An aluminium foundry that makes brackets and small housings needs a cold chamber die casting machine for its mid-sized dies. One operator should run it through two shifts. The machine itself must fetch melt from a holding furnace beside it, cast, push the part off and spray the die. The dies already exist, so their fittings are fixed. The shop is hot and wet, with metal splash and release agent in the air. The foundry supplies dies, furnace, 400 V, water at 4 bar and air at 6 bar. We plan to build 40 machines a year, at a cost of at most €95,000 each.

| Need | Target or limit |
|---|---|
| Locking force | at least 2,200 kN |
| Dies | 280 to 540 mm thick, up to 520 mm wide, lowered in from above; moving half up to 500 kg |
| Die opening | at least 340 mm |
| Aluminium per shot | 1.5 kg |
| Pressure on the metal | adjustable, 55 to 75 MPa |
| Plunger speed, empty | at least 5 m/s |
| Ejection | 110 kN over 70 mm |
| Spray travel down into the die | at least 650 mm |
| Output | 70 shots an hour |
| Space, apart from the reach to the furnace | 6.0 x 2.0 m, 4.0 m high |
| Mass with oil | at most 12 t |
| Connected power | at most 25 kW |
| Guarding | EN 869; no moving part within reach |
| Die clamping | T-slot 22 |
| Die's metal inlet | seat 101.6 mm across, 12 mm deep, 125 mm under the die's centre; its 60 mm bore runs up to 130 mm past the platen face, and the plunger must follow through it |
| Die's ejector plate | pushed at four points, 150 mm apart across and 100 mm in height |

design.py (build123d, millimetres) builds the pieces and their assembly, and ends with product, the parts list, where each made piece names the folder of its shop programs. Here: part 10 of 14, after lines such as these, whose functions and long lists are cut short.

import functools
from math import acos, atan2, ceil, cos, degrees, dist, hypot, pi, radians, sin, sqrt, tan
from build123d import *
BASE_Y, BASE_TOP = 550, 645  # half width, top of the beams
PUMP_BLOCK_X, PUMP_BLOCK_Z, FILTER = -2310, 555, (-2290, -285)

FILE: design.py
# ---- Oil: pump, pump block, filter and back; from there to the clamp, and by the pressure main to the shot end
BLOCK_PORTS = [(PUMP_BLOCK_X + x, BASE_Y, BASE_TOP + 45) for x in (-99, -33, 33, 99)]
